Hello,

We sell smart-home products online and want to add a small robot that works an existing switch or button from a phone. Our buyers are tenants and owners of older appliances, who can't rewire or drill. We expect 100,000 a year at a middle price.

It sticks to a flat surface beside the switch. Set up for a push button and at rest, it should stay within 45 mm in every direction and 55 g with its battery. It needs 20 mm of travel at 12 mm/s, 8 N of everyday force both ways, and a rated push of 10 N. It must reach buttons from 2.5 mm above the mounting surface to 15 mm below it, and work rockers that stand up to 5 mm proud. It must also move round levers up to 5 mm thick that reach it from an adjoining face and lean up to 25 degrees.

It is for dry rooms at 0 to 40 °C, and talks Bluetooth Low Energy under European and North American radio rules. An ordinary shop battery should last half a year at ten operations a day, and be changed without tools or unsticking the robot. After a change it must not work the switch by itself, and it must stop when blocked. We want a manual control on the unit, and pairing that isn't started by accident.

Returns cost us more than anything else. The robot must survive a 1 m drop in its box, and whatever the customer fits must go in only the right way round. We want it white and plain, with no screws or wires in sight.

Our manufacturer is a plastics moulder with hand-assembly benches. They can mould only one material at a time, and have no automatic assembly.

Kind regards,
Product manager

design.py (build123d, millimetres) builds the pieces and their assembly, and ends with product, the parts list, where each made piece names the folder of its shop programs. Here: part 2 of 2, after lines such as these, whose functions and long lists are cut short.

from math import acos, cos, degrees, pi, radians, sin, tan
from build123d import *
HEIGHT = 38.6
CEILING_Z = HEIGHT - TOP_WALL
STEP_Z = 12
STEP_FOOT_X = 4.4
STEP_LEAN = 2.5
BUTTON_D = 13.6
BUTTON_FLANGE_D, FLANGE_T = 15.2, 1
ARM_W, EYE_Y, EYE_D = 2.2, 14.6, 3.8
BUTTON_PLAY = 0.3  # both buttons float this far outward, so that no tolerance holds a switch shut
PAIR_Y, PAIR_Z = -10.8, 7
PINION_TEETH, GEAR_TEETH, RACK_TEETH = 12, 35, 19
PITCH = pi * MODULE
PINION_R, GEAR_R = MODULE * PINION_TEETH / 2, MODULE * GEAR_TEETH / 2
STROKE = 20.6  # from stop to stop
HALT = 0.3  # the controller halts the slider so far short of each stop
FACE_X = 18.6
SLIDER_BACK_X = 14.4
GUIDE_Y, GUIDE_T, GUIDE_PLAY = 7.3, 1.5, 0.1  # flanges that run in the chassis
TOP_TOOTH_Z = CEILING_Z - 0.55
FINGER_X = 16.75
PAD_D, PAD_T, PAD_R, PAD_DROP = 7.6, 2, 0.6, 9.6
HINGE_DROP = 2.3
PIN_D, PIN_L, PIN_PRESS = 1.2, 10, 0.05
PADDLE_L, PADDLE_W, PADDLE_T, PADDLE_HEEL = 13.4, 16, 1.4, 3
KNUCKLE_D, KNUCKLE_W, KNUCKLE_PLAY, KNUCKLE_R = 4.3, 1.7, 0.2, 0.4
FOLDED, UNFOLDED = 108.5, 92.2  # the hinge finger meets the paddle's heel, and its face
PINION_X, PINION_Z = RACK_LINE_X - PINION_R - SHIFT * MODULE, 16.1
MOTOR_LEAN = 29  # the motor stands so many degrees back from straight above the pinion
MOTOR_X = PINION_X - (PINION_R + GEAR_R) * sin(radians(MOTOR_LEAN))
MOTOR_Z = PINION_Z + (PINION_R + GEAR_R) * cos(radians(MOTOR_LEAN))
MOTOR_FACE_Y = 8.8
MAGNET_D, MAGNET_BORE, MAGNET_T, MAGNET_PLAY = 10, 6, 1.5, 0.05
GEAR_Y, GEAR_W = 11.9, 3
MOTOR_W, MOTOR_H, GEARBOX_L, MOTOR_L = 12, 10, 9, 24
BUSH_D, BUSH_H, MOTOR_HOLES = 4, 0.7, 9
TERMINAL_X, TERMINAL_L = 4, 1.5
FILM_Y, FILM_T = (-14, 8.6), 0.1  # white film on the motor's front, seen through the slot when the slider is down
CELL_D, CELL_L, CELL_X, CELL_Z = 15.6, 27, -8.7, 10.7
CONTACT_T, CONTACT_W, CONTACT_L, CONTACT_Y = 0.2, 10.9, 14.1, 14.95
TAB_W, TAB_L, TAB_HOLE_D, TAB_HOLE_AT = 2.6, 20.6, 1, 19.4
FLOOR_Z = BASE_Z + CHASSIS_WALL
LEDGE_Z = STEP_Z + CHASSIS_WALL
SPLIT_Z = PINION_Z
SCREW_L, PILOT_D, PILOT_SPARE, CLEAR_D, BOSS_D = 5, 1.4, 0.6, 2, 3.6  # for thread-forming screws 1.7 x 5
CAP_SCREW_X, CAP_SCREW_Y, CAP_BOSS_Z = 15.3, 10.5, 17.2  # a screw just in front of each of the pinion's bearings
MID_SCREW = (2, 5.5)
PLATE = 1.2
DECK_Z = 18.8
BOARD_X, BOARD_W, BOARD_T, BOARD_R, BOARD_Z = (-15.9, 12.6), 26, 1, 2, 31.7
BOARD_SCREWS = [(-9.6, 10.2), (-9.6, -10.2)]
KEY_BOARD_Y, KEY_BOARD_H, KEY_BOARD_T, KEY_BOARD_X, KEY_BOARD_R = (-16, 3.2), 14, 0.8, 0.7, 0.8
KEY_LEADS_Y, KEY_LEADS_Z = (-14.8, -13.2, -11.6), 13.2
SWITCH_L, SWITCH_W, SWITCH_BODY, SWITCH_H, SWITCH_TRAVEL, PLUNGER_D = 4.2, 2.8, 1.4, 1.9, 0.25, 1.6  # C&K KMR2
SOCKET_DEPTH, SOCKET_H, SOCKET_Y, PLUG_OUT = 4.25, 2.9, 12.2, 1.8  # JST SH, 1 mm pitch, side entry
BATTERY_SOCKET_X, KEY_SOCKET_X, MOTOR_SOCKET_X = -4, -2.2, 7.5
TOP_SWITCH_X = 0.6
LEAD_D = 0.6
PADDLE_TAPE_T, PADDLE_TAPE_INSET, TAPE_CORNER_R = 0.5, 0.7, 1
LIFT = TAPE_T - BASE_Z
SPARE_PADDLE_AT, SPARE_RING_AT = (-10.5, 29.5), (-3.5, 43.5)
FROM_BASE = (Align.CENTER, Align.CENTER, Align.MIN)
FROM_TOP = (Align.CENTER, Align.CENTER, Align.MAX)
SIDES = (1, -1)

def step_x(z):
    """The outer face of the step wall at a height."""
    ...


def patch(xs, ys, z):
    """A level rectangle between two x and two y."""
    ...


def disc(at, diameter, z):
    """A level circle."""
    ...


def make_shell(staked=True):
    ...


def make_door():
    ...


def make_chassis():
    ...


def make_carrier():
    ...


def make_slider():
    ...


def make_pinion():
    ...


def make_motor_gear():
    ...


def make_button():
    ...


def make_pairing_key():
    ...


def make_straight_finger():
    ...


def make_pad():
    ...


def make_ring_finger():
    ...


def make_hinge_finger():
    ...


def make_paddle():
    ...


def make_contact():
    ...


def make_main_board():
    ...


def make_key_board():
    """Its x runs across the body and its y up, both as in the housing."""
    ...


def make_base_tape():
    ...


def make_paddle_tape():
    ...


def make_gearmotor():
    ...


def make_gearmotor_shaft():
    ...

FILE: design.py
def make_motor_film():
    """Its x runs across the body and its y up, both as in the housing."""
    with BuildPart() as film:
        extrude(patch(FILM_Y, (MOTOR_Z - MOTOR_H / 2 + 0.2, CEILING_Z - 0.3), 0), FILM_T)
    return film.part


def make_cell():
    with BuildPart() as cell:
        extrude(disc((0, 0), CELL_D, -CELL_L / 2), CELL_L - 0.8)
        fillet(cell.edges().filter_by(GeomType.CIRCLE), 0.6)
        extrude(disc((0, 0), 6.3, CELL_L / 2), -1)
    return cell.part


def make_magnet():
    with BuildPart() as magnet:
        Cylinder(MAGNET_D / 2, MAGNET_T, align=FROM_BASE)
        Hole(MAGNET_BORE / 2)
        chamfer(magnet.edges().filter_by(GeomType.CIRCLE), 0.15)
    return magnet.part


def make_hinge_pin():
    with BuildPart() as pin:
        Cylinder(PIN_D / 2, PIN_L, align=FROM_BASE)
        chamfer(pin.edges().filter_by(GeomType.CIRCLE), 0.2)
    return pin.part


def pan_head_screw(diameter, length, head_h, point_d, point_l):
    with BuildPart() as screw:
        Cylinder(1.6, head_h, align=FROM_BASE)
        fillet(screw.edges().group_by(Axis.Z)[-1], 0.6)
        Cylinder(diameter / 2, length - point_l, align=FROM_TOP)
        with Locations((0, 0, -length)):
            Cone(point_d / 2, diameter / 2, point_l, align=FROM_BASE)
        with Locations((0, 0, head_h)), PolarLocations(0, 2, angular_range=180):
            Box(1.7, 0.4, 0.8, align=FROM_TOP, mode=Mode.SUBTRACT)
    return screw.part


def make_tapping_screw():
    return pan_head_screw(1.7, SCREW_L, 1.4, 0.3, 1.35)


def make_motor_screw():
    return pan_head_screw(1.6, 3, 1.3, 1.2, 0.2)


def make_switch():
    with BuildPart() as switch:
        Box(SWITCH_L, SWITCH_W, SWITCH_BODY, align=FROM_BASE)
        with GridLocations(SWITCH_L, 1.6, 2, 2):
            Box(0.5, 0.6, 0.2, align=FROM_BASE)
        extrude(disc((0, 0), PLUNGER_D + 0.06, SWITCH_BODY), -0.6 - SWITCH_TRAVEL, mode=Mode.SUBTRACT)
    return switch.part


def make_switch_plunger():
    with BuildPart() as plunger:
        extrude(disc((0, 0), PLUNGER_D, SWITCH_BODY - 0.6), SWITCH_H - SWITCH_BODY + 0.6)
        fillet(plunger.edges().group_by(Axis.Z)[-1], 0.3)
    return plunger.part


def make_socket(ways):
    """The origin is on the board under the mouth, which faces -y."""
    with BuildPart() as socket:
        extrude(patch((-ways / 2 - 1, ways / 2 + 1), (0, SOCKET_DEPTH), 0), SOCKET_H)
        extrude(patch((-ways / 2 - 0.5, ways / 2 + 0.5), (0, 3.2), 0.6), 1.8, mode=Mode.SUBTRACT)
        extrude(patch((-0.4, 0.4), (0, 3.2), 0.3), 0.3, mode=Mode.SUBTRACT)
        with Locations((0, SOCKET_DEPTH + 0.35)), GridLocations(1, 0, ways, 1):
            Box(0.2, 0.7, 0.2, align=FROM_BASE)
    return socket.part


def make_plug(ways):
    with BuildPart() as plug:
        extrude(patch((-ways / 2 - 0.51, ways / 2 + 0.51), (0, 3.2), 0.59), 1.82)
        extrude(patch((-0.35, 0.35), (0, 3), 0.35), 0.3)
        extrude(patch((-ways / 2 - 1, ways / 2 + 1), (-PLUG_OUT, 0), 0.15), SOCKET_H - 0.2)
    return plug.part


def world(x, y, z):
    """A point of the housing, as it stands on its tape."""
    return [x, y, z + LIFT]


def across(x, y, z, turn=0):
    """The place of a piece whose axis lies across the body."""
    return Plane(world(x, y, z), x_dir=(1, 0, 0), z_dir=(0, 1, 0)).location * Rot(0, 0, turn)


def lead(colour, *points):
    """A 30 AWG lead through places of the housing, each with its heading."""
    return {"d": LEAD_D, "finish": f"{colour} plastic", "through": [["frame", world(*at), list(way)] for at, way in points]}


def into_plug(x, side):
    """The last bend of a lead: up the shell's wall, over the board's edge and into its plug."""
    back, level = SOCKET_Y + PLUG_OUT, BOARD_Z + BOARD_T + 1.5
    return [((x, side * (back + 2.3), level - 2.3), (0, 0, 1)), ((x, side * back, level), (0, -side, 0))]


if __name__ == "__main__":
    housing = Location(world(0, 0, 0))
    board_top = BOARD_Z + BOARD_T
    # The teeth stand in mesh: a tooth of the pinion in a gap of the rack, and the gear to suit
    pinion_turn = -degrees(((TOP_TOOTH_Z - PITCH / 2 - PINION_Z) % PITCH) / PINION_R)
    centre_line = -90 - MOTOR_LEAN
    gear_turn = centre_line + 180 + (180 - (pinion_turn - centre_line) * PINION_TEETH) / GEAR_TEETH
    key_board = Plane(world(KEY_BOARD_X, 0, 0), x_dir=(0, 1, 0), z_dir=(1, 0, 0)).location
    top_switch = Location(world(TOP_SWITCH_X, 0, board_top), (0, 0, 90))
    pairing_switch = key_board * Pos(PAIR_Y, PAIR_Z, KEY_BOARD_T) * Rot(0, 0, 90)
    pairing_key = Location(world(step_x(PAIR_Z), PAIR_Y, PAIR_Z), (0, STEP_LEAN, 0)) * Plane.YZ.location
    battery_socket = Location(world(BATTERY_SOCKET_X, SOCKET_Y, board_top), (0, 0, 180))
    motor_socket = Location(world(MOTOR_SOCKET_X, -SOCKET_Y, board_top))
    key_socket = Location(world(KEY_SOCKET_X, -SOCKET_Y, board_top))
    screw_seats = [*[(CAP_SCREW_X, side * CAP_SCREW_Y, DECK_Z) for side in SIDES], (*MID_SCREW, SPLIT_Z + PLATE), *[(*at, board_top) for at in BOARD_SCREWS]]
    spare_hinge = [*SPARE_PADDLE_AT, PADDLE_TAPE_T + PADDLE_T + KNUCKLE_D / 2]
    paddle = Location(spare_hinge)
    ring_finger = Location((*SPARE_RING_AT, FACE_X - FINGER_X), (0, 90, 0))
    contact, tapping_screw, motor_screw = make_contact(), make_tapping_screw(), make_motor_screw()
    switch, plunger, socket, plug = make_switch(), make_switch_plunger(), make_socket(2), make_plug(2)

    assembly = Compound(children=[
        housing * make_chassis(),  # Chassis-1
        housing * make_shell(),  # Shell-1
        housing * make_door(),  # Battery door-1
        housing * make_carrier(),  # Carrier-1
        housing * make_slider(),  # Slider-1
        Location(world(FINGER_X, 0, STEP_Z)) * make_straight_finger(),  # Straight finger-1
        Location(world(FINGER_X, 0, STEP_Z - PAD_DROP)) * make_pad(),  # Pad-1
        across(PINION_X, 0, PINION_Z, pinion_turn) * make_pinion(),  # Pinion-1
        across(MOTOR_X, GEAR_Y, MOTOR_Z, gear_turn) * make_motor_gear(),  # Motor gear-1
        across(MOTOR_X, GEAR_Y + GEAR_W, MOTOR_Z) * make_magnet(),  # Encoder magnet-1
        across(MOTOR_X, MOTOR_FACE_Y, MOTOR_Z) * make_gearmotor(),  # Gearmotor-1
        across(MOTOR_X, MOTOR_FACE_Y, MOTOR_Z, gear_turn) * make_gearmotor_shaft(),  # Gearmotor shaft-1
        Plane(world(MOTOR_X + MOTOR_W / 2, 0, 0), x_dir=(0, 1, 0), z_dir=(1, 0, 0)).location * make_motor_film(),  # Motor film-1
        *[across(MOTOR_X + side * MOTOR_HOLES / 2, MOTOR_FACE_Y + PLATE, MOTOR_Z) * motor_screw for side in SIDES],  # Motor screw
        *[Location(world(*seat)) * tapping_screw for seat in screw_seats],  # Screw
        *[Plane(world(CELL_X, side * CONTACT_Y, FLOOR_Z), x_dir=(0, 0, 1), z_dir=(0, -side, 0)).location * contact for side in SIDES],  # Cell contact
        across(CELL_X, 0, CELL_Z) * make_cell(),  # Cell-1
        Location(world(0, 0, BOARD_Z)) * make_main_board(),  # Main board-1
        key_board * make_key_board(),  # Key board-1
        *[place * switch for place in (top_switch, pairing_switch)],  # Tact switch
        *[place * plunger for place in (top_switch, pairing_switch)],  # Switch plunger
        *[place * socket for place in (battery_socket, motor_socket)],  # Two-way socket
        *[place * plug for place in (battery_socket, motor_socket)],  # Two-way plug
        key_socket * make_socket(3),  # Three-way socket-1
        key_socket * make_plug(3),  # Three-way plug-1
        Location(world(0, 0, HEIGHT)) * make_button(),  # Top button-1
        pairing_key * make_pairing_key(),  # Pairing key-1
        Location() * make_base_tape(),  # Base tape-1
        ring_finger * make_ring_finger(),  # Ring finger-1
        paddle * Rot(0, UNFOLDED, 0) * Pos(0, 0, HINGE_DROP) * make_hinge_finger(),  # Hinge finger-1
        paddle * Plane.XZ.offset(-PIN_L / 2).location * make_hinge_pin(),  # Hinge pin-1
        paddle * make_paddle(),  # Paddle-1
        paddle * Pos(PADDLE_L / 2 - PADDLE_HEEL, 0, -spare_hinge[2]) * make_paddle_tape(),  # Paddle tape-1
    ])

    UP, DOWN, FRONT, REAR, LEFT, RIGHT = [0, 0, 1], [0, 0, -1], [1, 0, 0], [-1, 0, 0], [0, -1, 0], [0, 1, 0]
    WHITE = "#f4f4f4 plastic"
    GEARMOTOR = "N20 DC gear motor 3 V 0.7 W, 380:1, 32 rpm free, 0.105 N m rated, 3 mm D-shaft 7 long, suppressed by a ring varistor"
    SWITCH = "tact switch C&K KMR2, 2 N, 0.25 travel, 32 V 50 mA"
    arm_root = EYE_Y - EYE_D / 2
    button_press = degrees(SWITCH_TRAVEL / arm_root)
    tab_z, terminal_y = FLOOR_Z + TAB_HOLE_AT, MOTOR_FACE_Y - MOTOR_L - TERMINAL_L + 0.4

    product = {
        "name": "Switch button pusher robot",
        "yearly": 100000,
        "pieces": {
            "Shell": {"folder": "shell", "material": "ABS", "finish": WHITE, "set": True},
            "Chassis": {"folder": "chassis", "material": "ABS", "finish": WHITE},
            "Battery door": {"folder": "door", "material": "ABS", "finish": WHITE},
            "Carrier": {"folder": "carrier", "material": "ABS", "finish": WHITE},
            "Slider": {"folder": "slider", "material": "acetal (POM)", "finish": WHITE},
            "Pinion": {"folder": "pinion", "material": "free-cutting steel 11SMnPb30", "finish": "nickel"},
            "Motor gear": {"folder": "motor_gear", "material": "brass C360", "finish": "brass"},
            "Top button": {"folder": "button", "material": "ABS", "finish": WHITE},
            "Pairing key": {"folder": "pairing_key", "material": "ABS", "finish": WHITE},
            "Straight finger": {"folder": "straight_finger", "material": "acetal (POM)", "finish": WHITE},
            "Pad": {"folder": "pad", "material": "silicone", "finish": "#f6f2f2 rubber"},
            "Ring finger": {"folder": "ring_finger", "material": "acetal (POM)", "finish": WHITE},
            "Hinge finger": {"folder": "hinge_finger", "material": "acetal (POM)", "finish": WHITE},
            "Paddle": {"folder": "paddle", "material": "ABS", "finish": WHITE},
            "Cell contact": {"folder": "contact", "material": "stainless spring steel 301", "finish": "nickel", "flexible": True},
            "Main board": {"folder": "main_board", "material": "FR4", "finish": "green plastic"},
            "Key board": {"folder": "key_board", "material": "FR4", "finish": "green plastic"},
            "Base tape": {"folder": "base_tape", "material": "foam", "finish": "grey foam"},
            "Paddle tape": {"folder": "paddle_tape", "material": "foam", "finish": "grey foam"},
            "Gearmotor": {"bought": GEARMOTOR, "material": "steel", "finish": "zinc steel", "grams": 9.5,
                          "threads": [{"male": False, "d": 1.6, "pitch": 0.35, "from": [side * MOTOR_HOLES / 2, 0, 0], "to": [side * MOTOR_HOLES / 2, 0, -2.2]} for side in SIDES]},
            "Gearmotor shaft": {"bought": GEARMOTOR, "material": "steel", "finish": "steel", "grams": 0.5},
            "Cell": {"bought": "CR2 lithium primary cell 3 V 1.0 Ah", "material": "steel", "finish": "nickel", "grams": 11},
            "Hinge pin": {"bought": "pin 1.2 x 10, knurled to 1.3 in its middle, stainless", "material": "stainless steel 303", "finish": "steel", "grams": 0.09},
            "Encoder magnet": {"bought": "ring magnet 10 x 6 x 1.5, NdFeB N35, diametrically magnetised", "material": "steel", "finish": "nickel", "grams": 0.57},
            "Motor film": {"bought": "white polyester film 0.1, cut 22.6 x 17.5, gummed where it meets the motor", "material": "PA6", "finish": WHITE, "grams": 0.05},
            "Screw": {"bought": "TAPPING 1.7x5"},
            "Motor screw": {"bought": "ISO7045 M1.6x3"},  # ordered with a nylon locking patch
            "Tact switch": {"bought": SWITCH, "material": "PA6", "finish": "steel", "grams": 0.05},
            "Switch plunger": {"bought": SWITCH, "material": "PA6", "finish": "black plastic", "grams": 0.01},
            "Two-way socket": {"bought": "JST SH socket SM02B-SRSS-TB, 1 A", "material": "PA6", "finish": "ivory plastic", "grams": 0.06},
            "Two-way plug": {"bought": "JST SH plug SHR-02V-S, 1 A", "material": "PA6", "finish": "white plastic", "grams": 0.03},
            "Three-way socket": {"bought": "JST SH socket SM03B-SRSS-TB, 1 A", "material": "PA6", "finish": "ivory plastic", "grams": 0.08},
            "Three-way plug": {"bought": "JST SH plug SHR-03V-S, 1 A", "material": "PA6", "finish": "white plastic", "grams": 0.04},
        },
        "bodies": {
            "frame": ["Chassis-1"],
            "slider": ["Slider-1", "Straight finger-1", "Pad-1"],
            "pinion": ["Pinion-1"],
            "motor shaft": ["Gearmotor shaft-1", "Motor gear-1", "Encoder magnet-1"],
            "top plunger": ["Switch plunger-1"],
            "pairing key": ["Pairing key-1"],
            "pairing plunger": ["Switch plunger-2"],
            "hinge finger": ["Hinge finger-1", "Hinge pin-1"],
        },
        "joins": [
            ["Shell-1", "Chassis-1", "snap"],
            ["Battery door-1", "Shell-1", "snap"],  # it lets go when its wings are pinched
            ["Base tape-1", "Chassis-1", "glue"],
            ["Paddle tape-1", "Paddle-1", "glue"],
            ["Shell-1", "Top button-1", "stake"],
            # Retaining compound; the shaft's flat carries the torque
            ["Motor gear-1", "Gearmotor shaft-1", "glue"],
            ["Encoder magnet-1", "Motor gear-1", "glue"],
            ["Motor film-1", "Gearmotor-1", "glue"],
            ["Straight finger-1", "Slider-1", "snap"],  # a detent: a pull of about 10 N lets go, to change the finger
            ["Pad-1", "Straight finger-1", "snap"],  # stretched over the head
            ["Hinge pin-1", "Hinge finger-1", "press"],
            ["Tact switch-1", "Main board-1", "solder"],
            ["Tact switch-2", "Key board-1", "solder"],
            *[[name, "Main board-1", "solder"] for name in ("Two-way socket-1", "Two-way socket-2", "Three-way socket-1")],
            # The plugs hold by their contacts and friction ribs, and pull out by hand
            *[[name.replace("socket", "plug"), name, "press"] for name in ("Two-way socket-1", "Two-way socket-2", "Three-way socket-1")],
        ],
        "joints": [
            {"name": "push", "type": "slide", "on": "frame", "moves": "slider", "at": world(SLIDER_BACK_X + GUIDE_T / 2, 0, LEDGE_Z), "axis": DOWN, "range": [0, STROKE]},
            {"name": "pinion", "type": "hinge", "on": "frame", "moves": "pinion", "at": world(PINION_X, 0, PINION_Z), "axis": RIGHT},
            {"name": "motor", "type": "hinge", "on": "frame", "moves": "motor shaft", "at": world(MOTOR_X, MOTOR_FACE_Y, MOTOR_Z), "axis": RIGHT},
            {"name": "top switch", "type": "slide", "on": "frame", "moves": "top plunger", "at": world(TOP_SWITCH_X, 0, board_top + SWITCH_BODY), "axis": DOWN, "range": [0, SWITCH_TRAVEL]},
            {"name": "pairing key", "type": "slide", "on": "frame", "moves": "pairing key", "at": world(step_x(PAIR_Z), PAIR_Y, PAIR_Z), "axis": REAR, "range": [-BUTTON_PLAY, SWITCH_TRAVEL]},
            {"name": "pairing switch", "type": "slide", "on": "frame", "moves": "pairing plunger", "at": world(KEY_BOARD_X + KEY_BOARD_T + SWITCH_BODY, PAIR_Y, PAIR_Z), "axis": REAR, "range": [0, SWITCH_TRAVEL]},
            {"name": "paddle hinge", "type": "hinge", "on": "frame", "moves": "hinge finger", "at": spare_hinge, "axis": RIGHT, "range": [-FOLDED - UNFOLDED, 0], "holds_by": "load"},
        ],
        "limbs": [{"name": "top button", "of": "Top button-1", "box": [[-BUTTON_D, -BUTTON_D, -BUTTON_D / 2], [BUTTON_D, arm_root, 1]],
                   "at": world(0, arm_root, CEILING_Z - BUTTON_PLAY - FLANGE_T / 2), "axis": FRONT, "range": [0, button_press]}],
        "stops": [
            {"joint": "push", "at": 0, "between": ["Slider-1", "Shell-1"]},
            {"joint": "push", "at": STROKE, "between": ["Slider-1", "Chassis-1"]},
            *[{"joint": "paddle hinge", "at": angle, "between": ["Hinge finger-1", "Paddle-1"]} for angle in (-FOLDED - UNFOLDED, 0)],
        ],
        "couples": [
            {"follows": "pinion", "drive": "push", "ratio": degrees(1 / PINION_R), "between": ["Pinion-1", "Slider-1"]},
            {"follows": "motor", "drive": "pinion", "ratio": -PINION_TEETH / GEAR_TEETH, "between": ["Motor gear-1", "Pinion-1"]},
        ],
        "followers": [
            {"joint": "top switch", "between": ["Switch plunger-1", "top button"], "toward": -1},
            {"joint": "pairing switch", "between": ["Switch plunger-2", "Pairing key-1"], "toward": -1},
        ],
        # Journals, both meshes and the guides run in a plastic-safe PAO grease with PTFE, about 40 mg a unit.
        # 0.105 N m on the gear's 7 mm radius is 15 N, of which they then pass over 70%; the motor turns at 17 rpm on the cell.
        # The controller slows the slider and stops it at the set places, 0.3 short of both stops, and holds the current to 0.22 A, the rated push.
        # Stalled without that limit the motor would draw 0.43 A and push 20 N, which the parts bear.
        "drives": [{"joint": "push", "by": ["Gearmotor-1", "Gearmotor shaft-1"], "rated": 10, "peak": 20, "speed": 12, "brake": False}],
        "tools": [{"on": "Pad-1", "at": world(FINGER_X, 0, STEP_Z - PAD_DROP), "payload_kg": 0.8}],
        # One rail: 3 V from the CR2 cell, 0.43 A at stall, through the contacts, the red and black leads, J1, a resettable fuse and the reverse-polarity transistor.
        # Motor: DRV8837 bridge (1.8 A) with a shunt, through J2 and the orange and blue leads. It has no brake; its gearbox holds the slider.
        # Controller: the nRF52832 of the BL652 radio module, which runs the maker's own firmware.
        # Encoder: a TMAG5273 3-axis Hall sensor on the main board reads the ring magnet's angle, by I2C. Top switch: on the main board, on a port of the controller.
        # Pairing switch and lamp: on the key board, through J3 and three leads. There is no stop button; a blocked slider or a time-out cuts the bridge within 0.1 s.
        "cables": [
            lead("red", ((CELL_X, CONTACT_Y - CONTACT_T / 2, tab_z), UP), *into_plug(BATTERY_SOCKET_X + 0.5, 1)),
            lead("black", ((CELL_X, -CONTACT_Y + CONTACT_T / 2, tab_z), RIGHT), ((-5.2, -9, 22), RIGHT), ((-4.3, 11.5, 23.5), RIGHT), *into_plug(BATTERY_SOCKET_X - 0.5, 1)),
            *[lead(colour, ((MOTOR_X + side * TERMINAL_X, terminal_y, MOTOR_Z), UP), *into_plug(MOTOR_SOCKET_X + side * 0.5, -1)) for colour, side in zip(("orange", "blue"), SIDES)],
            *[lead(colour, ((KEY_BOARD_X, y, KEY_LEADS_Z), REAR), ((-1.4, y, KEY_LEADS_Z + 2.1), UP), ((-1.4, y, DECK_Z + PLATE + 1), UP), *into_plug(KEY_SOCKET_X + way, -1))
              for colour, y, way in zip(("black", "yellow", "green"), KEY_LEADS_Y, (-1, 0, 1))],
        ],
        "order": [
            {"put": ["Chassis-1"]},
            {"put": ["Cell contact-1", "Cell contact-2"], "from": UP, "travel": 20},
            {"put": ["Pairing key-1"], "path": [[-1.33, 0, 0], [0, 0, 25]]},
            {"group": "key board", "steps": [{"put": ["Key board-1"]}, {"put": ["Tact switch-2", "Switch plunger-2"], "from": FRONT, "travel": 5}]},
            {"put": ["@key board"], "from": UP, "travel": 25},
            {"group": "slider", "steps": [{"put": ["Slider-1"]}, {"put": ["Pinion-1"], "from": REAR, "travel": 5}]},
            {"put": ["@slider"], "from": UP, "travel": 20},
            {"put": ["Carrier-1"], "from": UP, "travel": 25},
            {"put": ["Screw-1", "Screw-2", "Screw-3"], "from": UP, "travel": 25},
            {"group": "gearmotor", "steps": [{"put": ["Gearmotor-1", "Gearmotor shaft-1"]}, {"put": ["Motor film-1"], "from": FRONT, "travel": 5}]},
            {"put": ["@gearmotor"], "from": LEFT, "travel": 40},
            {"put": ["Motor screw-1", "Motor screw-2"], "from": RIGHT, "travel": 15},
            {"put": ["Motor gear-1"], "from": RIGHT, "travel": 12},
            {"put": ["Encoder magnet-1"], "from": RIGHT, "travel": 8},
            {"group": "main board", "steps": [
                {"put": ["Main board-1"]},
                {"put": ["Tact switch-1", "Switch plunger-1"], "from": UP, "travel": 5},
                {"put": ["Two-way socket-1", "Two-way socket-2", "Three-way socket-1"], "from": UP, "travel": 5}]},
            {"put": ["@main board"], "from": UP, "travel": 10},
            {"put": ["Screw-4", "Screw-5"], "from": UP, "travel": 10},
            {"put": ["Two-way plug-1"], "from": RIGHT, "travel": 10},
            {"put": ["Two-way plug-2", "Three-way plug-1"], "from": LEFT, "travel": 10},
            # The button is staked into the upturned shell, and stays there when this is turned over
            {"group": "shell", "steps": [{"put": ["Shell-1"]}, {"put": ["Top button-1"], "from": DOWN, "travel": 40}]},
            {"put": ["@shell"], "from": UP, "travel": 42},
            {"put": ["Base tape-1"], "from": DOWN, "travel": 5},
            {"put": ["Cell-1"], "from": REAR, "travel": 22},
            {"put": ["Battery door-1"], "from": REAR, "travel": 16},
            {"group": "finger", "steps": [{"put": ["Straight finger-1"]}, {"put": ["Pad-1"], "from": DOWN, "travel": 5}]},
            {"put": ["@finger"], "from": FRONT, "travel": 10},
            {"put": ["Ring finger-1"], "from": UP, "travel": 10},
            {"group": "paddle", "steps": [
                {"put": ["Paddle-1"]},
                {"put": ["Paddle tape-1"], "from": DOWN, "travel": 5},
                {"put": ["Hinge finger-1"], "from": UP, "travel": 10},
                {"put": ["Hinge pin-1"], "from": RIGHT, "travel": 14}]},
            {"put": ["@paddle"], "from": UP, "travel": 10},
        ],
        "show": [
            {"move": {"pairing key": SWITCH_TRAVEL}, "seconds": 0.2},
            {"move": {"pairing key": 0}, "seconds": 0.2},
            {"move": {"top button": button_press}, "seconds": 0.3},
            {"move": {"top button": 0}, "seconds": 0.3},
            {"move": {"push": STROKE}, "seconds": 1.4},
            {"light": True, "seconds": 0.6},
            {"move": {"push": 0}, "seconds": 1.4},
            {"move": {"push": STROKE / 2}, "seconds": 0.8},
            {"move": {"push": 0}, "seconds": 0.8},
        ],
        "stands": False,
        "mounted": ["Base tape-1"],
        "edge": [1, 0, STEP_FOOT_X],
        "beside": ["Ring finger-1", "Paddle-1", "Paddle tape-1", "Hinge finger-1", "Hinge pin-1"],
        "spec": {
            "grams": 48,
            "size": [None, None, 39.5],
            "volts": 3,
            "celsius": [0, 40],
            "work": [{"drive": "push", "by": "motor", "out": "push", "travel": STROKE - 2 * HALT, "newtons": 8, "rated": 10}],
            "loads": [{"on": "Pad-1", "newtons": 10, "way": UP, "at": world(FINGER_X, 0, STEP_Z - PAD_DROP)}],
        },
    }
